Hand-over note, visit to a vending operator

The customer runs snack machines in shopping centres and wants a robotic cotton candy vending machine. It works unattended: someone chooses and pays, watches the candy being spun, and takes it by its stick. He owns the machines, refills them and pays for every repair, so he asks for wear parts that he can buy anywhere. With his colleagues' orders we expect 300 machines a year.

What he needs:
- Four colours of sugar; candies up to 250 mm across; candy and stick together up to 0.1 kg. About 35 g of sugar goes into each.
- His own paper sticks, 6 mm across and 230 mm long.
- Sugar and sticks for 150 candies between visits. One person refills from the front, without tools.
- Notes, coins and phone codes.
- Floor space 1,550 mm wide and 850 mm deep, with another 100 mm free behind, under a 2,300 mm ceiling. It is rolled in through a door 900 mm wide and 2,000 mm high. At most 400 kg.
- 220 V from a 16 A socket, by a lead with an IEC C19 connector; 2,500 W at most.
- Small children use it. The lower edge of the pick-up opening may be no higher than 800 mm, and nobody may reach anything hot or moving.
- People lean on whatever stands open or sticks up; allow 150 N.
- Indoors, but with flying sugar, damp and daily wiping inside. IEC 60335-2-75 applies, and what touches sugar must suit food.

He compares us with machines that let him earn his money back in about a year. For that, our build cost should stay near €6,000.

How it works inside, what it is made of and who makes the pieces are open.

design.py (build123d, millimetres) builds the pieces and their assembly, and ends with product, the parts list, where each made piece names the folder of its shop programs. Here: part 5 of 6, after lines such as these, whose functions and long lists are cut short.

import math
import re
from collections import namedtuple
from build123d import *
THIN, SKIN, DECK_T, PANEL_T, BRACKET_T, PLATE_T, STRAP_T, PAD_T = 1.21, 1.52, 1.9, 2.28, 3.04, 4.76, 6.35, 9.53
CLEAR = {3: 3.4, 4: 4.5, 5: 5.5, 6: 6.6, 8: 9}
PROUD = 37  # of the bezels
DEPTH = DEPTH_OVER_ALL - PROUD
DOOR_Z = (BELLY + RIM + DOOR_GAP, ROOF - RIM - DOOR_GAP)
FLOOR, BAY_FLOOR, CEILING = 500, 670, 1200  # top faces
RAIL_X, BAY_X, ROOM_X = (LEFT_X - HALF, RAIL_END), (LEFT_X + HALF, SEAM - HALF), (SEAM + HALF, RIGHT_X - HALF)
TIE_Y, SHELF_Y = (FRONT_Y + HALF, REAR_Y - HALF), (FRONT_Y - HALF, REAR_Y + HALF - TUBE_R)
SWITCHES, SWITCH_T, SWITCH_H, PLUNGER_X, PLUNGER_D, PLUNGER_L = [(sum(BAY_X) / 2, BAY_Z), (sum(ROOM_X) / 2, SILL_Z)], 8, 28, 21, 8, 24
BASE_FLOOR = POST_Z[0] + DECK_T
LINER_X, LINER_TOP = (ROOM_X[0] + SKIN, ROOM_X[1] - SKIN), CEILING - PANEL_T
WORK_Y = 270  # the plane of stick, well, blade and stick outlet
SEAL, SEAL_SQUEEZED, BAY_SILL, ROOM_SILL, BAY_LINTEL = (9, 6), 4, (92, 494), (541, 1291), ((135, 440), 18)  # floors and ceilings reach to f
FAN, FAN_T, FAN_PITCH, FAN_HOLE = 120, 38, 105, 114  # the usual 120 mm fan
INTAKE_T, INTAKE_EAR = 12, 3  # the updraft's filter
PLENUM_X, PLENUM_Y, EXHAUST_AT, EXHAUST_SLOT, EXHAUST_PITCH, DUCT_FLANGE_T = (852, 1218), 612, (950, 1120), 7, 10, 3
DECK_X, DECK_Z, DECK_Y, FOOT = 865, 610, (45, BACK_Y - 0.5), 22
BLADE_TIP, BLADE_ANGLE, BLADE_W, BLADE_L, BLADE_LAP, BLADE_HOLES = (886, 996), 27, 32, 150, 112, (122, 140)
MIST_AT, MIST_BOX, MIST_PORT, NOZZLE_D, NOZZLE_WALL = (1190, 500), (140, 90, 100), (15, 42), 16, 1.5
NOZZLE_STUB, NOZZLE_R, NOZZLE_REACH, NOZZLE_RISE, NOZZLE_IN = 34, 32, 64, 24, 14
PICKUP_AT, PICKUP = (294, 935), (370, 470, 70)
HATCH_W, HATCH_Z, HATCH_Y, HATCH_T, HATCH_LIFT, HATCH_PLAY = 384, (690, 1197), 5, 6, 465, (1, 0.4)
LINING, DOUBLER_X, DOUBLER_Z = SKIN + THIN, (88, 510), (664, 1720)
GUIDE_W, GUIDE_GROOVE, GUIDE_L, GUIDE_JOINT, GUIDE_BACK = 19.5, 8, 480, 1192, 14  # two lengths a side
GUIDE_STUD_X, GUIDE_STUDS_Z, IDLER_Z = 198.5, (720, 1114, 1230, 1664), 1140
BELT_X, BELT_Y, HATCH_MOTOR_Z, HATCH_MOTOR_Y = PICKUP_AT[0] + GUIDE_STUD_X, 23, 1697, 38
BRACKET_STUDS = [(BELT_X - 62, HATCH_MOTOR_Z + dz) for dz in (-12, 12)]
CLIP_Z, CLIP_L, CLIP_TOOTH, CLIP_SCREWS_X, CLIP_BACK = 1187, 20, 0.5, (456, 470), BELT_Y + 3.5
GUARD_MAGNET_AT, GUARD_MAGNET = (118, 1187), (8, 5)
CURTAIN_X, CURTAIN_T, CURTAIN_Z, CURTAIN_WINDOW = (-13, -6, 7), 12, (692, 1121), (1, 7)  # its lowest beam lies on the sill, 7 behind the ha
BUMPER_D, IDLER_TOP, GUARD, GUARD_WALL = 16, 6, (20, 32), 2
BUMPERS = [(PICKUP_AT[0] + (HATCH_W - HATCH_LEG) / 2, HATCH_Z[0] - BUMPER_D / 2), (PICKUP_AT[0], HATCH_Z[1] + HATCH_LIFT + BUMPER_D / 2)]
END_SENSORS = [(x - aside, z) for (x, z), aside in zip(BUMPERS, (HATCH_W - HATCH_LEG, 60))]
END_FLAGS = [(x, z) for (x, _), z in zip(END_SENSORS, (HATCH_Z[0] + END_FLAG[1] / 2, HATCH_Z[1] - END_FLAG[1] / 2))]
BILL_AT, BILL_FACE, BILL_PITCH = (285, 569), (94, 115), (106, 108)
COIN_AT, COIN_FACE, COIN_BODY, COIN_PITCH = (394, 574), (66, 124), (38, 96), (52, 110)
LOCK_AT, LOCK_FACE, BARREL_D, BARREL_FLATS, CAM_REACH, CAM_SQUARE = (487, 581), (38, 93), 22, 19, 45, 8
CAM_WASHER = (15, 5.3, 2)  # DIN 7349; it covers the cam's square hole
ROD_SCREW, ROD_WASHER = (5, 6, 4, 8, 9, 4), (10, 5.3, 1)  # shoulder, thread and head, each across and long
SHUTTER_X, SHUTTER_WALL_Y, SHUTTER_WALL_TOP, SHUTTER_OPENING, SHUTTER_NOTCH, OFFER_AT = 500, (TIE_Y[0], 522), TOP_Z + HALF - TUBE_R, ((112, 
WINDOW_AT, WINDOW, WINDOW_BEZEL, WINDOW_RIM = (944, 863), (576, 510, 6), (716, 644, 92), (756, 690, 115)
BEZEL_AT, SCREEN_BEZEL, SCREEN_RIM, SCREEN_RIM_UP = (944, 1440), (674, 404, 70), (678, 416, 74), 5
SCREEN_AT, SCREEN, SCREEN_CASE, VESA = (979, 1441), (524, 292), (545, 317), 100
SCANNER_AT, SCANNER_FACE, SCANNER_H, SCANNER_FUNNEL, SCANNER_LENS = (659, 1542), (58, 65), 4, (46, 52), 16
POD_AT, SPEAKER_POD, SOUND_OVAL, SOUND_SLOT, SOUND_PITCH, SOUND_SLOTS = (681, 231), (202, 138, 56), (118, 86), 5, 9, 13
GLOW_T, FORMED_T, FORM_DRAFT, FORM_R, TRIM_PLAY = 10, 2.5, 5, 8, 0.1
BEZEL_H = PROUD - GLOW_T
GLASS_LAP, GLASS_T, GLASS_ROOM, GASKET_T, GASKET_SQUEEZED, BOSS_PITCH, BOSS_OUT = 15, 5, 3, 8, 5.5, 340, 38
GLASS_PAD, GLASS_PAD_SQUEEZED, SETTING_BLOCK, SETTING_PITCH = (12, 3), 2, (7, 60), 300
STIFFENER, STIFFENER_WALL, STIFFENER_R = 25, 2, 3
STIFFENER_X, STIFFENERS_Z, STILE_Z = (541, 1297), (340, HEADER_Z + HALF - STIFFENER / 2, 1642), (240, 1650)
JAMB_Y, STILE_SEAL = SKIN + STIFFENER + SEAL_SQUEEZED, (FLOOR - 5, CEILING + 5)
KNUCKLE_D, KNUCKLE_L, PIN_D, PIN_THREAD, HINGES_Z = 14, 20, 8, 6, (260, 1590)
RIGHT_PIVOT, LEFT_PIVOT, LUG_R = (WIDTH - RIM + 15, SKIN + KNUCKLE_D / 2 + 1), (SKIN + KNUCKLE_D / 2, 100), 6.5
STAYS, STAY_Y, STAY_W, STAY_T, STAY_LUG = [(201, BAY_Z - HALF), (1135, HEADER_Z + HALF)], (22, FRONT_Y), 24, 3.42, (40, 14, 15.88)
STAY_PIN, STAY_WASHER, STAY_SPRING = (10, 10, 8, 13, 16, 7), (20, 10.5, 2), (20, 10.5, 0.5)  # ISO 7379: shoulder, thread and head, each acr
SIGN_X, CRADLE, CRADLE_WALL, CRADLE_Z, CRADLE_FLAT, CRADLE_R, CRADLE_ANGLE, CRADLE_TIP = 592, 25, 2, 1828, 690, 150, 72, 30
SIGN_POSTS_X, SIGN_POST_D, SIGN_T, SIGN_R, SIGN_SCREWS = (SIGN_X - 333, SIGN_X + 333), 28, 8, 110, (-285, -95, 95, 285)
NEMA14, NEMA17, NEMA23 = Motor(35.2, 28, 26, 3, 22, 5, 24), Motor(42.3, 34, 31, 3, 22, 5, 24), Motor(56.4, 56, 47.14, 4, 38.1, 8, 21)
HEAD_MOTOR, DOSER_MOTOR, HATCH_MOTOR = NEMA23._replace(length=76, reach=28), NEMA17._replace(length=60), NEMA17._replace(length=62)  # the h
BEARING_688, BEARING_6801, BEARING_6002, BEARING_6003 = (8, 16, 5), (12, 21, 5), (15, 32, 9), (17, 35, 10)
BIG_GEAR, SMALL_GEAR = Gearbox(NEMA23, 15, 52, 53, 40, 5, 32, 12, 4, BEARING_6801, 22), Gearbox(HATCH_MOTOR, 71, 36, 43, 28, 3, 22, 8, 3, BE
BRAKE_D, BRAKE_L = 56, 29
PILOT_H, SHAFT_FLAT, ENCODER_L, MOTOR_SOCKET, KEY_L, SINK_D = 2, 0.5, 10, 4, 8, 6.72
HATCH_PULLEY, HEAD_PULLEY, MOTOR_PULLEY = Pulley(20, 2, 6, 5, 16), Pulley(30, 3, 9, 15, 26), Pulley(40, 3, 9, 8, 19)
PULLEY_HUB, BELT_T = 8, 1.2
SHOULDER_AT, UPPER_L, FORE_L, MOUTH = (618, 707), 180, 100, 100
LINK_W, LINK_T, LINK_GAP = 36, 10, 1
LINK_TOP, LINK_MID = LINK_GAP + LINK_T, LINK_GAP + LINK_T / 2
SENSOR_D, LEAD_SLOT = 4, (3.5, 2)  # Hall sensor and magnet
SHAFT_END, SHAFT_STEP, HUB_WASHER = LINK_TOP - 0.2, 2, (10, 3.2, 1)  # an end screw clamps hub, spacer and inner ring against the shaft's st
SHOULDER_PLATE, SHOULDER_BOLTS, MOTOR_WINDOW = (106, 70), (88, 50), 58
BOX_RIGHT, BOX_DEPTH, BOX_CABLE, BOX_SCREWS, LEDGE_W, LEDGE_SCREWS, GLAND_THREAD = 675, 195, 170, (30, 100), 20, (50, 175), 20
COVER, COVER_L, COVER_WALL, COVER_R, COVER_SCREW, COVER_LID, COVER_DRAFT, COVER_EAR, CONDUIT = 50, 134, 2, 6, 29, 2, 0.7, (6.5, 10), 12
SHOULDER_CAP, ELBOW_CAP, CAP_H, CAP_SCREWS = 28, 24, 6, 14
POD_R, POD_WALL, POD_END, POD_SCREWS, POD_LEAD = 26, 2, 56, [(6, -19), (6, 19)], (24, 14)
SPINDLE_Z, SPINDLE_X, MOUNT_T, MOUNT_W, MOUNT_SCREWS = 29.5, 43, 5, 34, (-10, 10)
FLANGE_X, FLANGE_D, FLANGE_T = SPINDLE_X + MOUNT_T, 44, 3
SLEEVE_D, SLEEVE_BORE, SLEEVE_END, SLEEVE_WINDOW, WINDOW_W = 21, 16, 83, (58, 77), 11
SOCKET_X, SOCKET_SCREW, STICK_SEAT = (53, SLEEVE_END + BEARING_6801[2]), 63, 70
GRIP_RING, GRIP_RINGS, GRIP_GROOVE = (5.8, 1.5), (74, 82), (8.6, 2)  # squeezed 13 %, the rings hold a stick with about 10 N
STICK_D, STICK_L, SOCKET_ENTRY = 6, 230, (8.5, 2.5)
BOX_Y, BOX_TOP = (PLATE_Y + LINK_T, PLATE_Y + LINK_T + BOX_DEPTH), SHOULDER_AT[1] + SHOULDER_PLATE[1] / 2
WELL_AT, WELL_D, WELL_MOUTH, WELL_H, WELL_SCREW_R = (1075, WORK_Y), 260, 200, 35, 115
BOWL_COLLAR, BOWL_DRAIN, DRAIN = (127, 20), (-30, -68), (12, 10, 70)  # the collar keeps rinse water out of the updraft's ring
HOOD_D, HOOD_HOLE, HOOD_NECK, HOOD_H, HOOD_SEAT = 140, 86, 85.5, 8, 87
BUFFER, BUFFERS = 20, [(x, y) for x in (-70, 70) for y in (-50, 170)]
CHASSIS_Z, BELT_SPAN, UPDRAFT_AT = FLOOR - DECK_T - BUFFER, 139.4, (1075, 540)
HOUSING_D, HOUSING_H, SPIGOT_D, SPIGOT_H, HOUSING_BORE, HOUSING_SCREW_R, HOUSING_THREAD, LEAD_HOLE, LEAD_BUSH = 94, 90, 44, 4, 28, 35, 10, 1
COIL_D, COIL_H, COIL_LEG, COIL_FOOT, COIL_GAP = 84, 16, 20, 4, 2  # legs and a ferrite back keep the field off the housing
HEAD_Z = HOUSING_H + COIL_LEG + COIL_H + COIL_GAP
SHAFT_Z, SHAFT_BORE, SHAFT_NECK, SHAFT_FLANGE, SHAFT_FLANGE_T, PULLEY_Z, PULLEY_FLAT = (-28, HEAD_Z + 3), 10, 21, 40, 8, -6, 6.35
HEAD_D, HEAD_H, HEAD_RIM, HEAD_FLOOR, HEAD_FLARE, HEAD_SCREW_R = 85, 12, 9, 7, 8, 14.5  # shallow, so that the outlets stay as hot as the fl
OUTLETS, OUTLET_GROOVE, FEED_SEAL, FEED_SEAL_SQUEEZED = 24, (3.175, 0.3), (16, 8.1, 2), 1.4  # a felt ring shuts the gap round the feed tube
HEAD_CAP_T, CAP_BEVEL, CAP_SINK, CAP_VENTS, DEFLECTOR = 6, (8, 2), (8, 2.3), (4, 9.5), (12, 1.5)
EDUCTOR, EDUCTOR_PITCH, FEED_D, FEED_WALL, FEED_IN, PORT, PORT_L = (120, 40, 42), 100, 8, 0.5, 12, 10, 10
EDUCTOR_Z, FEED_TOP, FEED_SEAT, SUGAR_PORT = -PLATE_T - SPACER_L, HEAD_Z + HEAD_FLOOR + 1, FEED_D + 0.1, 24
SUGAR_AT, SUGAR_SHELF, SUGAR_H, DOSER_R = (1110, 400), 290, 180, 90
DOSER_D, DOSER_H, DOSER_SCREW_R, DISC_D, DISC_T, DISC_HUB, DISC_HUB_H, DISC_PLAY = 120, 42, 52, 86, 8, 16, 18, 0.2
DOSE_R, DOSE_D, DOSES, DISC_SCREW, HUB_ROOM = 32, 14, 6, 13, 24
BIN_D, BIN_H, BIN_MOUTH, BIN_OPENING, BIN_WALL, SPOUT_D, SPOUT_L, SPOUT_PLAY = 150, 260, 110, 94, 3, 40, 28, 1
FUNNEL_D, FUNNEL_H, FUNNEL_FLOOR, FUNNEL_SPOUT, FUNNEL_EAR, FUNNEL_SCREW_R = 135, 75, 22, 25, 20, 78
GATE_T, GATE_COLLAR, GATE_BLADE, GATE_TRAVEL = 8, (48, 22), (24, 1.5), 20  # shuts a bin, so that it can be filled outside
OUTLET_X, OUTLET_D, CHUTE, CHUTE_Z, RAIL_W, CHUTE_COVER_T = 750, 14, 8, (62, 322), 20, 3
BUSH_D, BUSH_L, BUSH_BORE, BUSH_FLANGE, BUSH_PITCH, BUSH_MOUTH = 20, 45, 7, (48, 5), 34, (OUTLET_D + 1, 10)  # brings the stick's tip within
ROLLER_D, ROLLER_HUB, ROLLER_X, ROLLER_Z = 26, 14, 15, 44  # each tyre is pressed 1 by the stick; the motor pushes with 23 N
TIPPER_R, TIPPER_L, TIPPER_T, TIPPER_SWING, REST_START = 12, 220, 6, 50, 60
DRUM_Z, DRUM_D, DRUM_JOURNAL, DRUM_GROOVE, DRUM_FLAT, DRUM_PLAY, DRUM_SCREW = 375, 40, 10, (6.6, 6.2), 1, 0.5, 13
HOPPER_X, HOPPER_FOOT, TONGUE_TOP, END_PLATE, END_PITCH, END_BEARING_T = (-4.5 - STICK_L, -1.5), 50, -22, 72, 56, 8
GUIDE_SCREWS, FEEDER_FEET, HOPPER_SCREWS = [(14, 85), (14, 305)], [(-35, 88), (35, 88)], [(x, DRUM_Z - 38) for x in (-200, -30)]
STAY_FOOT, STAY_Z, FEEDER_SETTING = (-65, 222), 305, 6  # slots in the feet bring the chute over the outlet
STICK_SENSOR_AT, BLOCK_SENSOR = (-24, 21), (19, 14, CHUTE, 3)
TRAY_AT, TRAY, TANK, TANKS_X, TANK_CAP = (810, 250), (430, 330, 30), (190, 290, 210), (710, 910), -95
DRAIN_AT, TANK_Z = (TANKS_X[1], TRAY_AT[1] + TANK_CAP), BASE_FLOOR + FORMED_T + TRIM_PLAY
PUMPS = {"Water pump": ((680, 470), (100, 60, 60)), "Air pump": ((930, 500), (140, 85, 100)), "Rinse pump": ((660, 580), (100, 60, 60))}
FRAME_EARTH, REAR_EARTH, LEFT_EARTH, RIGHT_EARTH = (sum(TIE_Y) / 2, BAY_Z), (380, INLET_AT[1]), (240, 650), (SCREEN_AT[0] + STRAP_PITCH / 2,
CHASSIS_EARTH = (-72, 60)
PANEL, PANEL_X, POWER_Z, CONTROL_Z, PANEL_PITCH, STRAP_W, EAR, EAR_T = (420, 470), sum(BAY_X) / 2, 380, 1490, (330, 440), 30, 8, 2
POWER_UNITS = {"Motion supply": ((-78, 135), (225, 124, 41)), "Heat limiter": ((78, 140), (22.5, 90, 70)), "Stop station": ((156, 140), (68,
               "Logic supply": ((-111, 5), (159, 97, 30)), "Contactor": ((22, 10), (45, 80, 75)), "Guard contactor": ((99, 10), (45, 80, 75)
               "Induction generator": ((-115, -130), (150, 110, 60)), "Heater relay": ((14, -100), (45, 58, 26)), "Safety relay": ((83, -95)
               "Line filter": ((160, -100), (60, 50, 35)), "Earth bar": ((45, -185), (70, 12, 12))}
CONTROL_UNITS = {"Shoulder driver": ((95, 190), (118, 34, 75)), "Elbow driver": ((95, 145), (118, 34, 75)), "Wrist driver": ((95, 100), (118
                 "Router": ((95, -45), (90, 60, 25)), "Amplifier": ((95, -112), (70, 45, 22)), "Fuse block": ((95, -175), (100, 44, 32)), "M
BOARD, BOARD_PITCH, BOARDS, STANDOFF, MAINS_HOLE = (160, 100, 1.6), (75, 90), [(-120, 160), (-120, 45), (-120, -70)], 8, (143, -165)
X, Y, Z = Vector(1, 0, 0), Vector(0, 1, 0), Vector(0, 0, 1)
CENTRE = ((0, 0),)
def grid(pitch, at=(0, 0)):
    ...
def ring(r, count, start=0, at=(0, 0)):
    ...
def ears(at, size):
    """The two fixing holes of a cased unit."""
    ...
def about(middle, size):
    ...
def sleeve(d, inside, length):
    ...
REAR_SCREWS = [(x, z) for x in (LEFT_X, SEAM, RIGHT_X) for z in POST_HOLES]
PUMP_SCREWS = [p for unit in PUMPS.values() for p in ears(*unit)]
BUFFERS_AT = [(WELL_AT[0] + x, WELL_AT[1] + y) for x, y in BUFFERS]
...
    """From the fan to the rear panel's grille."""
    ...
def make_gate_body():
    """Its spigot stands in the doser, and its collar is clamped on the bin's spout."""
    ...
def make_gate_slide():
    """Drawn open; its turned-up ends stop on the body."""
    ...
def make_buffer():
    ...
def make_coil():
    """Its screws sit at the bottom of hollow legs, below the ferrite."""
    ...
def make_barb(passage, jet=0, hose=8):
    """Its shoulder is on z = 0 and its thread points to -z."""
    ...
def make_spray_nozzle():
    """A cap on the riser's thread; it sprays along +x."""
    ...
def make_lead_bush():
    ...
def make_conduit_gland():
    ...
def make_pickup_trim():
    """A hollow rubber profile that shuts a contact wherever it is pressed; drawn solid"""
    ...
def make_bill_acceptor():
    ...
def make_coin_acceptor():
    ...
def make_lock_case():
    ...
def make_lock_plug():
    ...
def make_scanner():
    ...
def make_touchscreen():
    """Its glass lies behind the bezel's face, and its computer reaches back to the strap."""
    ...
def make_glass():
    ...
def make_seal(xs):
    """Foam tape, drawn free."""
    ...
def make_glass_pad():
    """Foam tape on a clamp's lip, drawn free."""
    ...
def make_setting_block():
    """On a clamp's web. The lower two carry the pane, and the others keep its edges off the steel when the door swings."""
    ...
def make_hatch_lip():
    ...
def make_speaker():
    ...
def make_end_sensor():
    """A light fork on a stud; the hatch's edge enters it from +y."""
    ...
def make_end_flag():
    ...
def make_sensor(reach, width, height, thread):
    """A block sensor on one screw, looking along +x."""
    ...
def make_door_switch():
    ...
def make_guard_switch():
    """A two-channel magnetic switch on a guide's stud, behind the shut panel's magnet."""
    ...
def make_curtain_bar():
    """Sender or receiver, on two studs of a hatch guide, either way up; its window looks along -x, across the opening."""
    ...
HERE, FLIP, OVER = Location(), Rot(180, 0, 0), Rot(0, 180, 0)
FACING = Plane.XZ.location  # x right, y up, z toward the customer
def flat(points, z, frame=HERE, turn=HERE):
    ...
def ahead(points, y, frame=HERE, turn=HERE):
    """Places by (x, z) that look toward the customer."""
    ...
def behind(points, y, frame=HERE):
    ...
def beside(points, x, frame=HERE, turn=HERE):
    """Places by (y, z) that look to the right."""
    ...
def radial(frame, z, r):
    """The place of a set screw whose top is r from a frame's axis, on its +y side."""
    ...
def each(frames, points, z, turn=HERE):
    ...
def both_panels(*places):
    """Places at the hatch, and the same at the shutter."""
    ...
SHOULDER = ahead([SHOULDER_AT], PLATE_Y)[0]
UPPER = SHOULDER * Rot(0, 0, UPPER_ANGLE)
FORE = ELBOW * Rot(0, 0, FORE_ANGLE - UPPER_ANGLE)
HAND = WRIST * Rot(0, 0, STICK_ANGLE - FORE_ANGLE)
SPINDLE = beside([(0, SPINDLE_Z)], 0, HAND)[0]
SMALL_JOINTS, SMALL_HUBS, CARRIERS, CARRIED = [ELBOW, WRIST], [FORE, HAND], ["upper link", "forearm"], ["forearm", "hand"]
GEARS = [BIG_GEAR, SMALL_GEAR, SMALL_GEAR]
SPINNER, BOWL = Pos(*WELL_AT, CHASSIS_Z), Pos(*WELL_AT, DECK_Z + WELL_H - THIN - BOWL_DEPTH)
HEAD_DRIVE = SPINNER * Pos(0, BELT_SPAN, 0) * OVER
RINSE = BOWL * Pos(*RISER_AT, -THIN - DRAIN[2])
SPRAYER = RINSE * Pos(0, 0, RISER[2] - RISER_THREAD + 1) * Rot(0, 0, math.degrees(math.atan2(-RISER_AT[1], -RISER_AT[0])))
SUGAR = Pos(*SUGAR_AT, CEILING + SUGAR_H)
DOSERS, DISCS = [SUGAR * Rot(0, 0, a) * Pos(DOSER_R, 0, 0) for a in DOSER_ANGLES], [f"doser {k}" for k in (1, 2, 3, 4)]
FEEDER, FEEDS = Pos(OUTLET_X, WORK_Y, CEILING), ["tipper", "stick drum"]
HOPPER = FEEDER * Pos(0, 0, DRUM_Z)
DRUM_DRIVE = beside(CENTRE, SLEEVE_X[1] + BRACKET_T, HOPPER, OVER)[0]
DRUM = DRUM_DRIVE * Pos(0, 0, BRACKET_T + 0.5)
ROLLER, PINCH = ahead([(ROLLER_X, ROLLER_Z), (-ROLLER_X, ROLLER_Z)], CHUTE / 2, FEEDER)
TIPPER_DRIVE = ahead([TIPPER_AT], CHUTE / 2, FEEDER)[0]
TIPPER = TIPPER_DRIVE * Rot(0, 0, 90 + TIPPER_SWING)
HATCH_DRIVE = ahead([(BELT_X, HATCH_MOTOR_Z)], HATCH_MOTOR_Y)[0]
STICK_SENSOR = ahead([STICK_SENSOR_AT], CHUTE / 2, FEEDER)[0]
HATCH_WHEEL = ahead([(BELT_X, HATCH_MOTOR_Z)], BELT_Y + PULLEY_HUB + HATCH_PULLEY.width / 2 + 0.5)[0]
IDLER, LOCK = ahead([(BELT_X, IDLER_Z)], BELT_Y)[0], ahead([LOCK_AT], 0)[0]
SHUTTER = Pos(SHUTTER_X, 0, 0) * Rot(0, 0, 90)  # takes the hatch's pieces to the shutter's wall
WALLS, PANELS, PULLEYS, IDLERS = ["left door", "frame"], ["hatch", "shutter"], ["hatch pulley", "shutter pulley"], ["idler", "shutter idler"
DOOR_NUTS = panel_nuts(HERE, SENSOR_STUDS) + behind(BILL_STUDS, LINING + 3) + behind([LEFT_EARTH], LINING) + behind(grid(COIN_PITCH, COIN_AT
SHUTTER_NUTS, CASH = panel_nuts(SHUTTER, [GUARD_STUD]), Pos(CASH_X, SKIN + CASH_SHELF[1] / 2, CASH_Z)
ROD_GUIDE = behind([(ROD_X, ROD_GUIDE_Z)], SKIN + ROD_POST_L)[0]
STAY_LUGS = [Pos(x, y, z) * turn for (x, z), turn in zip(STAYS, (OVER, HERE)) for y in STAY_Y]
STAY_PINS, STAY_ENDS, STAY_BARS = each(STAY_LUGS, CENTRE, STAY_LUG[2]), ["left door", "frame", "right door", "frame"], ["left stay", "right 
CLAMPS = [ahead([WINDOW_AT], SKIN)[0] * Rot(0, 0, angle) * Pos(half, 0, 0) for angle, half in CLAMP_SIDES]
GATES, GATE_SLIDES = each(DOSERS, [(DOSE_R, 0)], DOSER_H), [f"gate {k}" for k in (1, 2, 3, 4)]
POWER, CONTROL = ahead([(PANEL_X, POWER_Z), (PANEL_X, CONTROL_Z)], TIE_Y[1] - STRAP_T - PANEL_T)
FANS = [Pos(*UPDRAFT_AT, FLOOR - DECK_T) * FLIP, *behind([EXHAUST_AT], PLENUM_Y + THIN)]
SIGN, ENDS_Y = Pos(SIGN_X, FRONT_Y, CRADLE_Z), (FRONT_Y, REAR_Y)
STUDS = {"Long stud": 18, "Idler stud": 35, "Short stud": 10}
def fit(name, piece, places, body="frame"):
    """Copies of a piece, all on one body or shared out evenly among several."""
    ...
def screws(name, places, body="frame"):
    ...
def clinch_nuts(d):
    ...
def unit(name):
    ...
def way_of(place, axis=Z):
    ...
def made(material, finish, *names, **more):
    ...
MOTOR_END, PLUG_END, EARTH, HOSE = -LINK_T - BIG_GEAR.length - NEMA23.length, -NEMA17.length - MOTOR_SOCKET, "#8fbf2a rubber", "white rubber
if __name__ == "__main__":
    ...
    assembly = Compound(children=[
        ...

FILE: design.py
        *screws("Fan screw", flat(grid(FAN_PITCH), -DECK_T, FANS[0], FLIP) + flat(grid(FAN_PITCH), FAN_T + INTAKE_EAR, FANS[0])),  # Fan screw
        *fit("Exhaust duct", make_exhaust_duct(), FANS[1] * Pos(0, 0, FAN_T)),  # Exhaust duct
        *screws("Duct screw", flat(grid(FAN_PITCH), FAN_T + DUCT_FLANGE_T, FANS[1])),  # Duct screw
        *fit("Blade arm", make_blade_arm(), HERE),  # Blade arm
        *fit("Blade", make_blade(), ahead([BLADE_TIP], WORK_Y + SKIN / 2, turn=Rot(0, 0, BLADE_ANGLE))),  # Blade
        *screws("Blade screw", ahead([along_blade(d) for d in BLADE_HOLES], WORK_Y - SKIN / 2)),  # Blade screw
        *screws("Hanger screw", flat(HANGER_SCREWS, LINER_TOP - BRACKET_T, turn=FLIP)),  # Hanger screw
        *fit("Humidifier", make_humidifier(), Pos(*MIST_AT, DECK_Z)),  # Humidifier
        *fit("Mist nozzle", make_mist_nozzle(), Pos(*MIST_AT, DECK_Z) * Pos(MIST_PORT[0], NOZZLE_IN - MIST_BOX[1] / 2, MIST_PORT[1]) * Rot(0, NOZZLE_RISE, 0)),  # Mist nozzle
        *screws("Mist screw", flat(ears(MIST_AT, MIST_BOX), DECK_Z + EAR_T)),  # Mist screw
        *fit("Tank tray", make_tank_tray(), Pos(*TRAY_AT, TANK_Z - FORMED_T + BEZEL_H) * FLIP),  # Tank tray
        *fit("Tank", make_tank(), [Pos(x, TRAY_AT[1], TANK_Z) for x in TANKS_X]),  # Tank
        *fit("Water pump", make_pump(PUMPS["Water pump"][1]), Pos(*PUMPS["Water pump"][0], BASE_FLOOR)),  # Water pump
        *fit("Air pump", make_pump(PUMPS["Air pump"][1], 8), Pos(*PUMPS["Air pump"][0], BASE_FLOOR)),  # Air pump
        *fit("Rinse pump", make_pump(PUMPS["Rinse pump"][1]), Pos(*PUMPS["Rinse pump"][0], BASE_FLOOR)),  # Rinse pump
        *screws("Pump screw", flat(PUMP_SCREWS, BASE_FLOOR + EAR_T)),  # Pump screw

        *fit("Power plate", make_power_plate(), POWER),  # Power plate
        *fit("Control plate", make_control_plate(), CONTROL),  # Control plate
        *fit("Drip gutter", make_drip_gutter(), POWER),  # Drip gutter
        *screws("Panel screw", [POWER * Pos(u, v, THIN * (v > 0)) for u, v in grid(PANEL_PITCH)] + flat(grid(PANEL_PITCH), 0, CONTROL)),  # Panel screw
        *unit("Motion supply"),  # Motion supply
        *unit("Logic supply"),  # Logic supply
        *unit("Induction generator"),  # Induction generator
        *unit("Line filter"),  # Line filter
        *unit("Breaker"),  # Breaker
        *unit("Contactor"),  # Contactor
        *unit("Guard contactor"),  # Guard contactor
        *unit("Safety relay"),  # Safety relay
        *unit("Heat limiter"),  # Heat limiter
        *unit("Heater relay"),  # Heater relay
        *unit("Earth bar"),  # Earth bar
        *unit("Stop station"),  # Stop station
        *fit("Stop button", make_stop_button(), POWER * Pos(*POWER_UNITS["Stop station"][0], POWER_UNITS["Stop station"][1][2])),  # Stop button
        *unit("Shoulder driver"),  # Shoulder driver
        *unit("Elbow driver"),  # Elbow driver
        *unit("Wrist driver"),  # Wrist driver
        *unit("Head driver"),  # Head driver
        *unit("Router"),  # Router
        *unit("Amplifier"),  # Amplifier
        *unit("Fuse block"),  # Fuse block
        *unit("Motion fuses"),  # Motion fuses
        *screws("Unit screw", flat(unit_screws(POWER_UNITS), EAR_T, POWER) + flat(unit_screws(CONTROL_UNITS), EAR_T, CONTROL)),  # Unit screw
        *fit("Standoff", sleeve(4.2, 3, STANDOFF), flat(BOARD_POSTS, -PANEL_T, CONTROL)),  # Standoff
        *fit("Axis board", make_axis_board(), flat(BOARDS, STANDOFF - PANEL_T, CONTROL)),  # Axis board
        *screws("Board screw", flat(BOARD_POSTS, STANDOFF - PANEL_T + BOARD[2], CONTROL)),  # Board screw
        *fit("Door switch", make_door_switch(), ahead(SWITCHES, SHELF_Y[0])),  # Door switch
        *fit("Switch plunger", make_pin(PLUNGER_D, PLUNGER_L), [behind([(x + PLUNGER_X, z)], door)[0] for (x, z), door in zip(SWITCHES, (LINING, SKIN))]),  # Switch plunger
        *screws("Switch screw", ahead(SWITCHES, SHELF_Y[0] - SWITCH_T)),  # Switch screw

        *fit("Shoulder box", make_shoulder_box(), HERE),  # Shoulder box
        *fit("Box lid", make_box_lid(), HERE),  # Box lid
        *fit("Lid ledge", make_lid_ledge(), HERE),  # Lid ledge
        *screws("Lid screw", beside(BOX_LID_SCREWS, BOX_RIGHT + SKIN) + flat(BOX_TOP_SCREWS, LID_Z + SKIN)),  # Lid screw
        *fit("Conduit gland", make_conduit_gland(), beside([BOX_OUTLET], BOX_RIGHT)),  # Conduit gland
        *fit("Gland nut", make_nut(GLAND_THREAD, 24, 5), beside([BOX_OUTLET], BOX_RIGHT - PANEL_T, turn=OVER)),  # Gland nut
        *fit("Shoulder plate", make_shoulder_plate(), SHOULDER),  # Shoulder plate
        *screws("Shoulder bolt", flat(grid(SHOULDER_BOLTS), -head_room(5)[1], SHOULDER)),  # Shoulder bolt
        *fit("Shoulder nut", make_nut(5, 8, 4.7), behind(grid(SHOULDER_BOLTS, SHOULDER_AT), BOX_Y[0] + PANEL_T)),  # Shoulder nut
        *fit("Big gearbox", make_gearbox(BIG_GEAR), SHOULDER * Pos(0, 0, -LINK_T)),  # Big gearbox
        *fit("Big stator", make_motor(NEMA23, False), SHOULDER * Pos(0, 0, -LINK_T - BIG_GEAR.length)),  # Big stator
        *fit("Big rotor", make_rotor(NEMA23, True), SHOULDER * Pos(0, 0, -LINK_T - BIG_GEAR.length), "shoulder rotor"),  # Big rotor
        *fit("Big brake", make_brake(), SHOULDER * Pos(0, 0, MOTOR_END)),  # Big brake
        *fit("Big encoder", make_encoder(NEMA23), SHOULDER * Pos(0, 0, MOTOR_END - BRAKE_L)),  # Big encoder
        *fit("Big output", make_gear_output(BIG_GEAR), UPPER, "upper link"),  # Big output
        *fit("Big key", make_key(BIG_GEAR), UPPER, "upper link"),  # Big key
        *fit("Big spacer", make_hub_spacer(BIG_GEAR), UPPER, "upper link"),  # Big spacer
        *screws("Big gear screw", flat(gear_screws(BIG_GEAR), -head_room(5)[1], SHOULDER)),  # Big gear screw
        *fit("Outer ring 6801", make_outer_ring(BEARING_6801), [SHOULDER * Pos(0, 0, PILOT_H - LINK_T), SPINDLE * Pos(0, 0, SLEEVE_END)], ["frame", "hand"]),  # Outer ring 6801
        *fit("Inner ring 6801", make_inner_ring(BEARING_6801), [SHOULDER * Pos(0, 0, PILOT_H - LINK_T), SPINDLE * Pos(0, 0, SLEEVE_END)], ["upper link", "spindle"]),  # Inner ring 6801
        *fit("Upper link", make_upper_link(), UPPER, "upper link"),  # Upper link
        *fit("Forearm", make_forearm(), FORE, "forearm"),  # Forearm
        *fit("Wrist plate", make_wrist_plate(), HAND, "hand"),  # Wrist plate
        *screws("Link set screw", [radial(hub, LINK_MID, g.shaft / 2 + 10) for hub, g in zip([UPPER, *SMALL_HUBS], GEARS)], ["upper link", *CARRIED]),  # Link set screw
        *fit("Home sensor", make_pin(SENSOR_D - 0.1, LINK_T - LEAD_SLOT[1]), [joint * Pos(g.home, 0, LEAD_SLOT[1] - LINK_T) for joint, g in zip([SHOULDER, *SMALL_JOINTS], GEARS)], ["frame", *CARRIERS]),  # Home sensor
        *fit("Home magnet", make_pin(SENSOR_D, 2), [hub * Pos(g.home, 0, LINK_GAP) for hub, g in zip([UPPER, *SMALL_HUBS], GEARS)], ["upper link", *CARRIED]),  # Home magnet
        *fit("Small gearbox", make_gearbox(SMALL_GEAR), each(SMALL_JOINTS, CENTRE, -LINK_T), CARRIERS),  # Small gearbox
        *fit("Small stator", make_motor(SMALL_GEAR.motor, False), each(SMALL_JOINTS, CENTRE, -LINK_T - SMALL_GEAR.length), CARRIERS),  # Small stator
        *fit("Small rotor", make_rotor(SMALL_GEAR.motor, True), each(SMALL_JOINTS, CENTRE, -LINK_T - SMALL_GEAR.length), ["elbow rotor", "wrist rotor"]),  # Small rotor
        *fit("Small encoder", make_encoder(NEMA17), each(SMALL_JOINTS, CENTRE, -LINK_T - SMALL_GEAR.length - SMALL_GEAR.motor.length), CARRIERS),  # Small encoder
        *fit("Small output", make_gear_output(SMALL_GEAR), SMALL_HUBS, CARRIED),  # Small output
        *fit("Small key", make_key(SMALL_GEAR), SMALL_HUBS, CARRIED),  # Small key
        *fit("Small spacer", make_hub_spacer(SMALL_GEAR), SMALL_HUBS, CARRIED),  # Small spacer
        *fit("Hub washer", sleeve(*HUB_WASHER), each(SMALL_HUBS, CENTRE, LINK_TOP), CARRIED),  # Hub washer
        *screws("Hub screw", each(SMALL_HUBS, CENTRE, LINK_TOP + HUB_WASHER[2]), CARRIED),  # Hub screw
        *screws("Small gear screw", each(SMALL_JOINTS, gear_screws(SMALL_GEAR), -head_room(3)[1]), CARRIERS),  # Small gear screw
        *fit("Outer ring 688", make_outer_ring(BEARING_688), each(SMALL_JOINTS, CENTRE, PILOT_H - LINK_T), CARRIERS),  # Outer ring 688
        *fit("Inner ring 688", make_inner_ring(BEARING_688), each(SMALL_JOINTS, CENTRE, PILOT_H - LINK_T), CARRIED),  # Inner ring 688
        *fit("Cover lid", make_cover_lid(), each(SMALL_JOINTS, CENTRE, -LINK_T - COVER_LID), CARRIERS),  # Cover lid
        *fit("Motor cover", make_motor_cover(), each(SMALL_JOINTS, CENTRE, -LINK_T - COVER_LID), CARRIERS),  # Motor cover
        *screws("Cover screw", each(SMALL_JOINTS, [(-COVER_SCREW, 0)], -head_room(3)[1]), CARRIERS),  # Cover screw
        *fit("Shoulder cap", make_shoulder_cap(), UPPER * Pos(0, 0, LINK_TOP), "upper link"),  # Shoulder cap
        *screws("Shoulder cap screw", UPPER * Pos(0, 0, LINK_TOP + CAP_H), "upper link"),  # Shoulder cap screw
        *fit("Elbow cap", make_elbow_cap(), FORE * Pos(0, 0, LINK_TOP), "forearm"),  # Elbow cap
        *screws("Elbow cap screw", flat(ELBOW_CAP_SCREWS, LINK_TOP + CAP_H, FORE), "forearm"),  # Elbow cap screw
        *fit("Spindle mount", make_spindle_mount(), SPINDLE, "hand"),  # Spindle mount
        *screws("Mount screw", flat(MOUNT_HOLES, FLANGE_X, SPINDLE), "hand"),  # Mount screw
        *fit("Spindle stator", make_motor(NEMA14), SPINDLE * Pos(0, 0, SPINDLE_X), "hand"),  # Spindle stator
        *fit("Spindle rotor", make_rotor(NEMA14), SPINDLE * Pos(0, 0, SPINDLE_X), "spindle"),  # Spindle rotor
        *fit("Chuck sleeve", make_chuck_sleeve(), SPINDLE, "hand"),  # Chuck sleeve
        *screws("Chuck screw", flat(grid(NEMA14.pitch), FLANGE_X + FLANGE_T, SPINDLE), "hand"),  # Chuck screw
        *fit("Chuck collar", make_chuck_collar(), SPINDLE, "hand"),  # Chuck collar
        *fit("Stick socket", make_stick_socket(), SPINDLE, "spindle"),  # Stick socket
        *screws("Socket set screw", radial(SPINDLE, SOCKET_SCREW, NEMA14.shaft / 2 - SHAFT_FLAT + 4), "spindle"),  # Socket set screw
        *fit("Grip ring", make_grip_ring(), [SPINDLE * Pos(0, 0, z) for z in GRIP_RINGS], "spindle"),  # Grip ring
        *fit("Stick", make_pin(STICK_D, STICK_L), SPINDLE * Pos(0, 0, STICK_SEAT), "stick"),  # Stick
        *fit("Pod", make_pod(), HAND, "hand"),  # Pod
        *screws("Pod screw", flat(POD_SCREWS, POD_SEAT, HAND), "hand"),  # Pod screw

        *fit("Well rim", make_well_rim(), Pos(*WELL_AT, DECK_Z + WELL_H - THIN) * FLIP),  # Well rim
        *fit("Bowl", make_bowl(), BOWL),  # Bowl
        *fit("Bowl collar", make_bowl_collar(), BOWL),  # Bowl collar
        *fit("Drain spout", make_drain_spout(), BOWL * Pos(*BOWL_DRAIN, -THIN - DRAIN[2])),  # Drain spout
        *fit("Rinse riser", make_rinse_riser(), RINSE),  # Rinse riser
        *fit("Spray nozzle", make_spray_nozzle(), SPRAYER),  # Spray nozzle
        *fit("Drip hood", make_drip_hood(), SPINNER * Pos(0, 0, HOOD_SEAT) * FLIP),  # Drip hood
        *fit("Spacer", make_spacer(), flat(EDUCTOR_SCREWS, EDUCTOR_Z, SPINNER) + flat(ring(WELL_SCREW_R, 6, 0, WELL_AT), DECK_Z)),  # Spacer
        *screws("Well screw", flat(ring(WELL_SCREW_R, 6, 0, WELL_AT), DECK_Z + WELL_H)),  # Well screw
        *fit("Chassis", make_chassis(), SPINNER),  # Chassis
        *fit("Lead bush", make_lead_bush(), flat([COIL_LEAD], -PLATE_T, SPINNER)),  # Lead bush
        *fit("Buffer", make_buffer(), flat(BUFFERS, 0, SPINNER)),  # Buffer
        *screws("Chassis screw", flat(BUFFERS, -PLATE_T, SPINNER, FLIP)),  # Chassis screw
        *screws("Chassis earth screw", flat([CHASSIS_EARTH], -PLATE_T, SPINNER, FLIP)),  # Chassis earth screw
        *screws("Buffer screw", flat(BUFFERS_AT, FLOOR)),  # Buffer screw
        *fit("Spindle housing", make_spindle_housing(), SPINNER),  # Spindle housing
        *screws("Housing screw", flat(HOUSING_SCREWS, -PLATE_T, SPINNER, FLIP)),  # Housing screw
        *fit("Outer ring 6002", make_outer_ring(BEARING_6002), SPINNER * Pos(0, 0, BEARINGS_Z[15])),  # Outer ring 6002
        *fit("Inner ring 6002", make_inner_ring(BEARING_6002), SPINNER * Pos(0, 0, BEARINGS_Z[15]), "head"),  # Inner ring 6002
        *fit("Lower circlip", make_circlip(15), SPINNER * Pos(0, 0, BEARINGS_Z[15]), "head"),  # Lower circlip
        *fit("Preload spring", make_preload_spring(), SPINNER * Pos(0, 0, BEARINGS_Z[15] + BEARING_6002[2])),  # Preload spring
        *fit("Outer ring 6003", make_outer_ring(BEARING_6003), SPINNER * Pos(0, 0, BEARINGS_Z[17])),  # Outer ring 6003
        *fit("Inner ring 6003", make_inner_ring(BEARING_6003), SPINNER * Pos(0, 0, BEARINGS_Z[17]), "head"),  # Inner ring 6003
        *fit("Upper circlip", make_circlip(17), SPINNER * Pos(0, 0, BEARINGS_Z[17]), "head"),  # Upper circlip
        *fit("Bearing cap", make_bearing_cap(), SPINNER * Pos(0, 0, HOUSING_H)),  # Bearing cap
        *screws("Bearing cap screw", flat(BEARING_CAP_SCREWS, HOUSING_H + DECK_T, SPINNER)),  # Bearing cap screw
        *fit("Induction coil", make_coil(), SPINNER * Pos(0, 0, HOUSING_H)),  # Induction coil
        *screws("Coil screw", flat(HOUSING_SCREWS, HOUSING_H + COIL_FOOT, SPINNER)),  # Coil screw
        *fit("Head shaft", make_head_shaft(), SPINNER, "head"),  # Head shaft
        *fit("Sugar head", make_sugar_head(), SPINNER * Pos(0, 0, HEAD_Z), "head"),  # Sugar head
        *fit("Feed seal", sleeve(*FEED_SEAL), SPINNER * Pos(0, 0, SHAFT_Z[1]), "head"),  # Feed seal
        *fit("Head cap", make_head_cap(), SPINNER * Pos(0, 0, HEAD_Z + HEAD_H), "head"),  # Head cap
        *screws("Head screw", flat(HEAD_SCREWS, HEAD_Z + HEAD_H + HEAD_CAP_T - CAP_SINK[1], SPINNER), "head"),  # Head screw
        *fit("Head stator", make_motor(HEAD_MOTOR), HEAD_DRIVE),  # Head stator
        *fit("Head rotor", make_rotor(HEAD_MOTOR), HEAD_DRIVE, "head motor"),  # Head rotor
        *screws("Head motor screw", flat(grid(HEAD_MOTOR.pitch), PLATE_T, HEAD_DRIVE)),  # Head motor screw
        *fit("Head pulley", make_pulley(HEAD_PULLEY, 4), SPINNER * Pos(0, 0, PULLEY_Z) * OVER, "head"),  # Head pulley
        *fit("Motor pulley", make_pulley(MOTOR_PULLEY, 4), HEAD_DRIVE * Pos(0, 0, -PULLEY_Z), "head motor"),  # Motor pulley
        *screws("Pulley set screw", [radial(hub, PULLEY_HUB / 2 - PULLEY_Z, p.bore / 2 - SHAFT_FLAT + 6) for hub, p in ((SPINNER * OVER, HEAD_PULLEY), (HEAD_DRIVE, MOTOR_PULLEY))], ["head", "head motor"]),  # Pulley set screw
        *fit("Head belt", make_belt(HEAD_PULLEY, MOTOR_PULLEY, BELT_SPAN), SPINNER * Pos(0, 0, PULLEY_Z - PULLEY_HUB - HEAD_PULLEY.width / 2 - 0.5)),  # Head belt
        *fit("Eductor", make_eductor(), SPINNER * Pos(0, 0, EDUCTOR_Z)),  # Eductor
        *screws("Eductor screw", flat(EDUCTOR_SCREWS, EDUCTOR_Z - EDUCTOR[2], SPINNER, FLIP)),  # Eductor screw
        *fit("Feed tube", make_feed_tube(), SPINNER * Pos(0, 0, EDUCTOR_Z - FEED_IN)),  # Feed tube
        *fit("Air jet", make_barb(2, 7), SPINNER * Pos(0, 0, EDUCTOR_Z - EDUCTOR[2]) * FLIP),  # Air jet
        *fit("Hose barb", make_barb(6.5), radial(SPINNER, EDUCTOR_Z - SUGAR_PORT, EDUCTOR[1] / 2)),  # Hose barb

        *fit("Sugar shelf", make_sugar_shelf(), SUGAR),  # Sugar shelf
        *screws("Shelf screw", flat(SUGAR_FEET, BRACKET_T - SUGAR_H, SUGAR)),  # Shelf screw
        *fit("Funnel", make_funnel(), SUGAR * Pos(0, 0, -BRACKET_T - FUNNEL_H)),  # Funnel
        *fit("Funnel spout", make_funnel_spout(), SUGAR * Pos(0, 0, -BRACKET_T - FUNNEL_H - FUNNEL_SPOUT)),  # Funnel spout
        *fit("Funnel ear", make_funnel_ear(), [SUGAR * Pos(0, 0, -BRACKET_T) * Rot(0, 0, a) for a in (0, 180)]),  # Funnel ear
        *fit("Doser stator", make_motor(DOSER_MOTOR), each(DOSERS, CENTRE, -BRACKET_T)),  # Doser stator
        *fit("Doser rotor", make_rotor(DOSER_MOTOR), each(DOSERS, CENTRE, -BRACKET_T), DISCS),  # Doser rotor
        *screws("Hub set screw", [radial(hub, z, NEMA17.shaft / 2 - SHAFT_FLAT + 5) for hub, z in [(d, DISC_SCREW) for d in DOSERS] + [(ROLLER, 12)] + [(wheel, PULLEY_HUB / 2) for wheel in both_panels(HATCH_WHEEL)]], [*DISCS, "feed roller", *PULLEYS]),  # Hub set screw
        *screws("Doser motor screw", each(DOSERS, grid(NEMA17.pitch), 0)),  # Doser motor screw
        *fit("Metering disc", make_metering_disc(), DOSERS, DISCS),  # Metering disc
        *fit("Doser body", make_doser_body(), DOSERS),  # Doser body
        *fit("Gate body", make_gate_body(), GATES),  # Gate body
        *fit("Gate slide", make_gate_slide(), GATES, GATE_SLIDES),  # Gate slide
        *screws("Doser screw", each(DOSERS, DOSER_SCREWS, DOSER_H)),  # Doser screw
        *fit("Sugar bin", make_sugar_bin(), each(GATES, CENTRE, GATE_T)),  # Sugar bin
        *fit("Bin lid", make_bin_lid(), each(GATES, CENTRE, GATE_T + BIN_H + TRIM_PLAY, FLIP)),  # Bin lid

        *fit("Feeder plate", make_feeder_plate(), FEEDER),  # Feeder plate
        *screws("Feeder screw", flat([*FEEDER_FEET, STAY_FOOT], BRACKET_T, FEEDER)),  # Feeder screw
        *fit("Stick guide", make_stick_guide(), FEEDER),  # Stick guide
        *fit("Feeder stay", make_feeder_stay(), FEEDER),  # Feeder stay
        *fit("Outlet bush", make_outlet_bush(), FEEDER * Pos(0, 0, -PANEL_T)),  # Outlet bush
        *screws("Bush screw", flat(BUSH_SCREWS, LINER_TOP - BUSH_FLANGE[1], turn=FLIP)),  # Bush screw
        *fit("Roller stator", make_motor(DOSER_MOTOR), ROLLER * Pos(0, 0, -BRACKET_T)),  # Roller stator
        *fit("Roller rotor", make_rotor(DOSER_MOTOR), ROLLER * Pos(0, 0, -BRACKET_T), "feed roller"),  # Roller rotor
        *fit("Feeder stator", make_motor(NEMA17), [TIPPER_DRIVE * Pos(0, 0, -BRACKET_T), DRUM_DRIVE]),  # Feeder stator
        *fit("Feeder rotor", make_rotor(NEMA17), [TIPPER * Pos(0, 0, -BRACKET_T), DRUM_DRIVE], FEEDS),  # Feeder rotor
        *fit("Stick tipper", make_stick_tipper(), TIPPER, "tipper"),  # Stick tipper
        *screws("Tipper set screw", radial(TIPPER, CHUTE / 2, TIPPER_R), "tipper"),  # Tipper set screw

        *fit("Tipper rest", make_tipper_rest(), FEEDER),  # Tipper rest
        *fit("Chute cover", make_chute_cover(), FEEDER),  # Chute cover
        *screws("Chute screw", ahead(CHUTE_SCREWS, -CHUTE / 2 - CHUTE_COVER_T, FEEDER)),  # Chute screw
        *screws("Feeder motor screw", each([ROLLER, TIPPER_DRIVE], grid(NEMA17.pitch), 0)),  # Feeder motor screw
        *fit("Feed roller", make_roller(NEMA17.shaft, 16, 3), ROLLER, "feed roller"),  # Feed roller
        *fit("Pinch roller", make_roller(PIN_D + 0.1, KNUCKLE_L - 0.1), PINCH, "pinch roller"),  # Pinch roller
        *fit("Feed tyre", sleeve(ROLLER_D, ROLLER_HUB, CHUTE - 1), ROLLER * Pos(0, 0, 0.5), "feed roller"),  # Feed tyre
        *fit("Pinch tyre", sleeve(ROLLER_D, ROLLER_HUB, CHUTE - 1), PINCH * Pos(0, 0, 0.5), "pinch roller"),  # Pinch tyre
        *fit("Pivot nut", make_nut(PIN_THREAD, 10, 5.2), PINCH * Pos(0, 0, -BRACKET_T) * FLIP),  # Pivot nut
        *fit("Stick sensor", make_sensor(*BLOCK_SENSOR), STICK_SENSOR),  # Stick sensor
        *screws("Sensor screw", STICK_SENSOR * Pos(0, 0, BLOCK_SENSOR[2])),  # Sensor screw
        *fit("Drum sleeve", make_drum_sleeve(), HOPPER),  # Drum sleeve
        *fit("Hopper end", make_hopper_end(), [HOPPER * Pos(x, 0, 0) for x in (SLEEVE_X[0], HOPPER_X[1])]),  # Hopper end
        *fit("Hopper side", make_hopper_side(), HOPPER),  # Hopper side
        *fit("Hopper back", make_hopper_back(), HOPPER),  # Hopper back
        *fit("Hopper strap", make_hopper_strap(), HOPPER),  # Hopper strap
        *screws("Hopper screw", behind(HOPPER_SCREWS + STAY_SCREWS, FEEDER_FACES[1] + BRACKET_T, FEEDER)),  # Hopper screw
        *fit("Drum motor plate", make_drum_motor_plate(), DRUM_DRIVE),  # Drum motor plate
        *screws("Drum motor screw", flat(grid(NEMA17.pitch), BRACKET_T, DRUM_DRIVE)),  # Drum motor screw
        *screws("Motor plate screw", flat(grid(END_PITCH), 0, DRUM_DRIVE, FLIP)),  # Motor plate screw
        *fit("Drum bearing", make_drum_bearing(), beside(CENTRE, SLEEVE_X[0], HOPPER, OVER)),  # Drum bearing
        *screws("Bearing plate screw", beside(grid(END_PITCH), SLEEVE_X[0] - END_BEARING_T, HOPPER, OVER)),  # Bearing plate screw
        *fit("Stick drum", make_stick_drum(), DRUM, "stick drum"),  # Stick drum
        *screws("Drum set screw", radial(DRUM, DRUM_SCREW, NEMA17.shaft / 2 - SHAFT_FLAT + 16), "stick drum"),  # Drum set screw

        *fit("Hinge lug", make_hinge_lug(), [Pos(0, 0, z) for z in HINGES_Z]),  # Hinge lug
        *fit("Hinge gusset", make_hinge_gusset(), [Pos(0, 0, z) for z in HINGES_Z]),  # Hinge gusset
        *fit("Hinge neck", make_hinge_neck(), [Pos(*RIGHT_PIVOT, z) for z in HINGES_Z], "right door"),  # Hinge neck
        *fit("Door knuckle", make_door_knuckle(), [Pos(*LEFT_PIVOT, z) * Rot(0, 0, 90) for z in HINGES_Z], "left door"),  # Door knuckle
        *fit("Pivot screw", make_shoulder_screw(), [Pos(*p, z) for p in (LEFT_PIVOT, RIGHT_PIVOT) for z in HINGES_Z] + [PINCH]),  # Pivot screw
        *fit("Left door", make_left_door(), HERE, "left door"),  # Left door
        *fit("Door doubler", make_door_doubler(), HERE, "left door"),  # Door doubler
        *fit("Door rib", make_door_rib(), [Pos(0, 0, DOOR_Z[0]), Pos(0, 0, DOOR_Z[1] - BRACKET_T)], "left door"),  # Door rib
        *fit("Long stud", make_stud(STUDS["Long stud"]), both_panels(*behind(LONG_STUDS, SKIN)), WALLS),  # Long stud
        *fit("Idler stud", make_stud(STUDS["Idler stud"]), both_panels(*behind([(BELT_X, IDLER_Z)], SKIN)), WALLS),  # Idler stud
        *fit("Short stud", make_stud(STUDS["Short stud"]), behind(GLASS_STUDS, 0) + behind([*BILL_STUDS, LEFT_EARTH], SKIN) + both_panels(*behind(BRACKET_STUDS, SKIN)), ["right door"] * len(GLASS_STUDS) + ["left door"] * 7 + ["frame"] * 2),  # Short stud
        *fit("Door nut", make_nut(4, 7, 3.2), DOOR_NUTS + SHUTTER_NUTS, ["left door"] * len(DOOR_NUTS) + ["frame"] * len(SHUTTER_NUTS)),  # Door nut
        *fit("Hatch guide", make_hatch_guide(), both_panels(*[Pos(x, 0, z) * turn for z in about(GUIDE_JOINT, GUIDE_L) for x, turn in zip(GUIDES_X, (OVER, HERE))]), WALLS),  # Hatch guide
        *fit("Hatch", make_hatch(), HERE, "hatch"),  # Hatch
        *fit("Hatch lip", make_hatch_lip(), HERE, "hatch"),  # Hatch lip
        *fit("Pickup trim", make_pickup_trim(), ahead([PICKUP_AT], 0), "left door"),  # Pickup trim
        *fit("Shutter", make_shutter(), SHUTTER, "shutter"),  # Shutter
        *fit("Belt clip", make_belt_clip(), both_panels(HERE), PANELS),  # Belt clip
        *fit("Clip plate", make_clip_plate(), both_panels(HERE), PANELS),  # Clip plate
        *screws("Clip screw", both_panels(*ahead(CLIP_SCREWS, HATCH_Y)), PANELS),  # Clip screw
        *fit("Clip nut", make_nut(3, 5.5, 2.4), both_panels(*behind(CLIP_SCREWS, CLIP_BACK + THIN)), PANELS),  # Clip nut
        *fit("Guard magnet", make_pin(*GUARD_MAGNET), both_panels(*ahead([GUARD_MAGNET_AT], HATCH_Y + HATCH_T)), PANELS),  # Guard magnet
        *fit("Guard switch", make_guard_switch(), both_panels(HERE), WALLS),  # Guard switch
        *fit("Hand sensor", make_curtain_bar(), [Pos(x, GUIDE_BACK, sum(CURTAIN_Z) / 2) * turn for x, turn in zip(GUIDES_X, (OVER, HERE))], "left door"),  # Hand sensor
        *fit("Bumper", sleeve(BUMPER_D, CLEAR[4], GUIDE_BACK - LINING), both_panels(*behind(BUMPERS, LINING)), WALLS),  # Bumper
        *fit("End sensor", make_end_sensor(), both_panels(*[FACING * Pos(*p, 0) * Rot(0, 0, a) for p, a in zip(END_SENSORS, (0, 180))]), WALLS),  # End sensor
        *fit("End flag", make_end_flag(), both_panels(*ahead(END_FLAGS, HATCH_Y)), PANELS),  # End flag
        *fit("Hatch bracket", make_hatch_bracket(), both_panels(HERE), WALLS),  # Hatch bracket
        *fit("Hatch stator", make_motor(HATCH_MOTOR), both_panels(HATCH_DRIVE), WALLS),  # Hatch stator
        *fit("Hatch rotor", make_rotor(HATCH_MOTOR), both_panels(HATCH_DRIVE), PULLEYS),  # Hatch rotor
        *screws("Hatch motor screw", both_panels(*flat(grid(NEMA17.pitch), PANEL_T, HATCH_DRIVE)), WALLS),  # Hatch motor screw
        *fit("Hatch pulley", make_pulley(HATCH_PULLEY, 3), both_panels(HATCH_WHEEL), PULLEYS),  # Hatch pulley
        *fit("Idler hub", make_idler_hub(), both_panels(IDLER * OVER), WALLS),  # Idler hub
        *fit("Idler", make_idler(), both_panels(IDLER * OVER), IDLERS),  # Idler
        *fit("Idler guard", make_idler_guard(), both_panels(HERE), WALLS),  # Idler guard
        *fit("Hatch belt", make_belt(HATCH_PULLEY, HATCH_PULLEY, HATCH_MOTOR_Z - IDLER_Z), both_panels(IDLER), WALLS),  # Hatch belt
        *fit("Bay seal", make_seal(BAY_SILL), Pos(0, LINING, BAY_FLOOR - SKIN / 2), "left door"),  # Bay seal
        *fit("Cash shelf", make_cash_shelf(), CASH, "left door"),  # Cash shelf
        *fit("Cash box", make_cash_box(), CASH * Pos(0, 0, SKIN), "left door"),  # Cash box
        *fit("Bill acceptor", make_bill_acceptor(), ahead([BILL_AT], 0), "left door"),  # Bill acceptor
        *fit("Coin acceptor", make_coin_acceptor(), ahead([COIN_AT], 0), "left door"),  # Coin acceptor
        *screws("Coin screw", ahead(grid(COIN_PITCH, COIN_AT), -3), "left door"),  # Coin screw
        *fit("Lock case", make_lock_case(), LOCK, "left door"),  # Lock case
        *fit("Lock plug", make_lock_plug(), LOCK, "lock"),  # Lock plug
        *fit("Lock cam", make_lock_cam(), LOCK * Pos(0, 0, -TIE_Y[0] - PLATE_T), "lock"),  # Lock cam
        *fit("Cam washer", sleeve(*CAM_WASHER), behind([LOCK_AT], TIE_Y[0] + PLATE_T), "lock"),  # Cam washer
        *screws("Cam screw", behind([LOCK_AT], TIE_Y[0] + PLATE_T + CAM_WASHER[2]), "lock"),  # Cam screw
        *fit("Cam pin", make_cam_pin(), LOCK * Pos(*CRANK, -TIE_Y[0] - PLATE_T), "lock"),  # Cam pin
        *fit("Lock rod", make_lock_rod(), HERE, "lock rod"),  # Lock rod
        *fit("Rod post", make_rod_post(), ROD_GUIDE * Pos(0, 0, -ROD_POST_L), "left door"),  # Rod post
        *fit("Rod washer", sleeve(*ROD_WASHER), ROD_GUIDE, "left door"),  # Rod washer
        *fit("Rod screw", make_guide_screw(ROD_SCREW), ROD_GUIDE, "left door"),  # Rod screw
        *fit("Rod keeper", make_rod_keeper(), HERE),  # Rod keeper
        *fit("Door lug", make_stay_lug(), STAY_LUGS[::2], STAY_ENDS[::2]),  # Door lug
        *fit("Stay lug", make_stay_lug(), STAY_LUGS[1::2]),  # Stay lug
        *fit("Short stay", make_short_stay(), STAY_PINS[0] * Pos(0, 0, STAY_WASHER[2]), "left stay"),  # Short stay
        *fit("Door stay", make_door_stay(), STAY_PINS[2] * Pos(0, 0, STAY_WASHER[2]), "right stay"),  # Door stay
        *fit("Stay washer", sleeve(*STAY_WASHER), [*STAY_PINS, *each(STAY_PINS, CENTRE, STAY_WASHER[2] + STAY_T)], STAY_ENDS * 2),  # Stay washer
        *fit("Thrust washer", sleeve(*STAY_WASHER), each(STAY_PINS, CENTRE, 2 * STAY_WASHER[2] + STAY_T), STAY_ENDS),  # Thrust washer
        *fit("Stay spring", sleeve(*STAY_SPRING), each(STAY_PINS, CENTRE, 3 * STAY_WASHER[2] + STAY_T), STAY_ENDS),  # Stay spring
        *fit("Stay screw", make_guide_screw(STAY_PIN), STAY_PINS, STAY_ENDS),  # Stay screw
        *fit("Panel nut", make_nut(BARREL_D, 27, 5), behind([LOCK_AT], SKIN) + behind([SCANNER_AT], FORMED_T - PROUD), ["left door", "right door"]),  # Panel nut

        *fit("Right door", make_right_door(), HERE, "right door"),  # Right door
        *fit("Door stiffener", make_door_stiffener(), [Pos(STIFFENER_X[0], SKIN + STIFFENER / 2, z) for z in STIFFENERS_Z], "right door"),  # Door stiffener
        *fit("Door stile", make_door_stile(), Pos(STIFFENER_X[1] + STIFFENER / 2, SKIN + STIFFENER / 2, STILE_Z[0]), "right door"),  # Door stile
        *fit("Chamber seal", make_seal(ROOM_SILL), [Pos(0, SKIN, z) for z in (FLOOR - DECK_T / 2, CEILING - PANEL_T / 2)], "right door"),  # Chamber seal
        *fit("Stile seal", make_seal(STILE_SEAL), Pos(STIFFENER_X[1] + STIFFENER / 2, SKIN + STIFFENER, 0) * Rot(0, -90, 0), "right door"),  # Stile seal
        *fit("Window rim", make_window_rim(), HERE, "right door"),  # Window rim
        *fit("Screen rim", make_screen_rim(), HERE, "right door"),  # Screen rim
        *fit("Window bezel", make_window_bezel(), ahead([WINDOW_AT], -GLOW_T), "right door"),  # Window bezel
        *fit("Screen bezel", make_screen_bezel(), ahead([BEZEL_AT], -GLOW_T), "right door"),  # Screen bezel
        *fit("Speaker pod", make_speaker_pod(), ahead([POD_AT], 0), "right door"),  # Speaker pod
        *fit("Bezel boss", make_bezel_boss(), ahead(WINDOW_BOSSES + SCREEN_BOSSES, -GLOW_T) + ahead(POD_BOSSES, 0), "right door"),  # Bezel boss
        *fit("Window gasket", make_window_gasket(), ahead([WINDOW_AT], SKIN), "right door"),  # Window gasket
        *fit("Glass", make_glass(), ahead([WINDOW_AT], SKIN + GASKET_SQUEEZED), "right door"),  # Glass
        *fit("Glass clamp", make_glass_clamp(), CLAMPS, "right door"),  # Glass clamp
        *fit("Glass pad", make_glass_pad(), CLAMPS, "right door"),  # Glass pad
        *fit("Setting block", make_setting_block(), each(CLAMPS, [(0, y) for y in about(0, SETTING_PITCH)], 0), "right door"),  # Setting block
        *fit("Clamp nut", make_nut(4, 7, 3.2), behind(GLASS_STUDS, 2 * SKIN), "right door"),  # Clamp nut
        *screws("Bezel screw", behind(WINDOW_BOSSES + SCREEN_BOSSES, SKIN), "right door"),  # Bezel screw
        *screws("Speaker pod screw", behind(POD_BOSSES, SKIN), "right door"),  # Speaker pod screw
        *fit("Touchscreen", make_touchscreen(), ahead([SCREEN_AT], 0), "right door"),  # Touchscreen
        *fit("Screen strap", make_screen_strap(), HERE, "right door"),  # Screen strap
        *screws("Strap screw", behind(grid(VESA, SCREEN_AT) + STRAP_SCREWS, SKIN + STIFFENER + PANEL_T), "right door"),  # Strap screw
        *fit("Scanner", make_scanner(), ahead([SCANNER_AT], -PROUD - TRIM_PLAY), "right door"),  # Scanner
        *fit("Speaker", make_speaker(), ahead([POD_AT], SKIN), "right door"),  # Speaker
        *screws("Speaker screw", ahead(SPEAKER_SCREWS, 0), "right door"),  # Speaker screw
        *fit("Speaker nut", make_nut(4, 7, 3.2), behind(SPEAKER_SCREWS, SKIN + 3), "right door"),  # Speaker nut

        *clinch_nuts(3),  # Clinch nut M3
        *clinch_nuts(4),  # Clinch nut M4
        *clinch_nuts(5),  # Clinch nut M5
        *fit("Rivet nut M4", make_rivet_nut(4), ahead([(x, 0) for x in SIGN_SCREWS], CRADLE / 2, SIGN) + ahead([*STRAP_SCREWS, RIGHT_EARTH], SKIN + STIFFENER), ["frame"] * 4 + ["right door"] * 5),  # Rivet nut M4
        *fit("Rivet nut M5", make_rivet_nut(5), ahead(REAR_SCREWS, DEPTH - SKIN) + behind(SWITCHES, SHELF_Y[0]) + beside([FRAME_EARTH], BAY_X[0], turn=OVER)),  # Rivet nut M5
        *screws("Frame earth screw", beside([FRAME_EARTH], BAY_X[0])),  # Frame earth screw
        *screws("Door earth screw", behind([RIGHT_EARTH], SKIN + STIFFENER), "right door"),  # Door earth screw
        *fit("Earth stud", make_stud(STUDS["Short stud"]), ahead([REAR_EARTH], DEPTH)),  # Earth stud
        *fit("Earth nut", make_nut(4, 7, 3.2), ahead([REAR_EARTH], DEPTH - SKIN)),  # Earth nut
    ])

    BLUE, PINK, LINER, LIME, ANODISED, GREY = "#93b9e8 paint", "#f7bcdd paint", "#5b9be0 paint", "#b4dc28 plastic", "#1a68a8 anodised aluminium", "light grey paint"
    STEEL, SHEET, ZINC, STAINLESS, ALUMINIUM, ACETAL = "mild steel S235", "steel DC01", "galvanised steel DX51D", "stainless steel 304", "aluminium 6061-T6", "acetal (POM)"
    BIG_DRIVE = "planetary gearbox 52 mm, 15:1, 12 N m peak at the output, with NEMA 23 x 56 stepper 2.8 A, 24 V power-off brake 1 N m and encoder"  # its motor holds 1.2 N m
    SMALL_DRIVE = "planetary gearbox 36 mm, 71:1, 3 N m peak at the output, with NEMA 17 x 62 stepper 1.2 A over its 24 V power-off brake 0.1 N m, and encoder"  # its motor holds 0.26 N m
    STEPPER, SPINDLE_MOTOR = "hybrid stepper motor 42 x 34, long flat, 0.26 N m 1.2 A", "hybrid stepper motor 35 x 28, long flat, 0.12 N m 0.8 A"
    LONG_STEPPER, BRAKED_STEPPER = "hybrid stepper motor 42 x 60, long flat, 0.6 N m 1.2 A", "hybrid stepper motor 42 x 62 over its 24 V power-off brake, long flat, 0.26 N m 1.2 A"
    FEED_ROLLER, PINCH_ROLLER = "feed roller 26 mm with rubber tyre, bore 5", "pinch roller 26 mm with rubber tyre, bore 8"
    BRUSHLESS, AXIAL_FAN = "brushless motor 57 x 76, 24 V 125 W, 3000 rpm, 0.4 N m, with Hall sensors", "fan 120 x 38 with brushless hub motor, 24 V 8 W, 185 m3/h"
    CASTOR, CAM_LOCK, BELT_IDLER, STOP = "low heavy-duty machine castor with brake, 52 x 36 nylon, 72 high, 300 kg", "flush cabinet lock with long spindle", "idler for GT2 belt, 6 mm, with bearing", "emergency stop station, 2 NC, 230 V 3 A"
    STICK_WAY, OUT = Vector(way_of(SPINDLE)), [Y * -DEPTH]
    PAST_POST, UNDER_BAY, UNDER_LUG = [X * -40, Z * -160, X * 145, Y * DEPTH], [X * 100, Z * -80, *OUT], [Y * -100, Z * -10, *OUT]
    SLIDE_GATE, DOOR_SWITCH = "slide gate with detents and clamp collar for a 40 mm spout", "door interlock switch with plunger, 8 mm travel, 250 V 5 A"
    STAY_WAYS = {"Short stay": [Z * -220, Y * 170, X * 400, Y * DEPTH], "Door stay": [Z * 30, Y * DEPTH]}
    RISE = (845, 862, 878, 892, 905, 916, 926, 934, 940, 945, 949)  # the wrist's straight way up to the stick outlet
    # The ball sinks off the blade, passes under its tip, rises on the left and goes through the middle of the shutter's opening; one of 300 touches nothing.
    DELIVERY = [((805, 620, 46), 0.8), ((815, 600, 56), 0.3), ((822, 545, 87), 0.8), ((785, 640, 103), 0.9), ((790, 755, 125), 0.7), ((615, 885, 170), 1.3), ((*OFFER_AT, 180), 0.5)]

    product = {
        "name": "Robotic cotton candy vending machine",
        "yearly": 300,
        "pieces": {
            **made(STEEL, BLUE, "Long rail", "Post", "Side post", "Bay rail", "Chamber rail", "Tie", "Corner rib", "Panel strap", "Hinge lug", "Hinge gusset", "Cradle", "Sign post", "Rod keeper", "Stay lug"),
            **made("structural steel S355", GREY, "Castor pad", "Outrigger"),
            **made(SHEET, BLUE, "Side shell", "Roof", "Belly", "Front rim", "Nose band", "Left side", "Side channel", "Rear panel", "Base floor"),
            **made(SHEET, LINER, "Chamber floor", "Chamber ceiling", "Partition", "Right liner", "Chamber back", "Bay floor", "Bay ceiling", "Bay wall", "Deck", "Deck front", "Shoulder box", "Box lid",
                   "Shutter wall", "Plenum", "Pane frame", "Jamb"),
            **made(STEEL, LINER, "Lid ledge"),
            **made(SHEET, PINK, "Left door", "Right door", "Door rib", "Door doubler", "Cash shelf"),
            **made(STEEL, PINK, "Door stiffener", "Door stile", "Door knuckle", "Hinge neck", "Rod post"),
            **made(STEEL, PINK, "Door lug", folder="stay_lug"),
            **made(STEEL, "zinc steel", "Lock rod"),
            **made(ZINC, "zinc steel", "Power plate", "Control plate", "Cash box", "Hatch bracket", "Glass clamp", "Screen strap", "Clip plate", "Splash wall", "Drip gutter"),
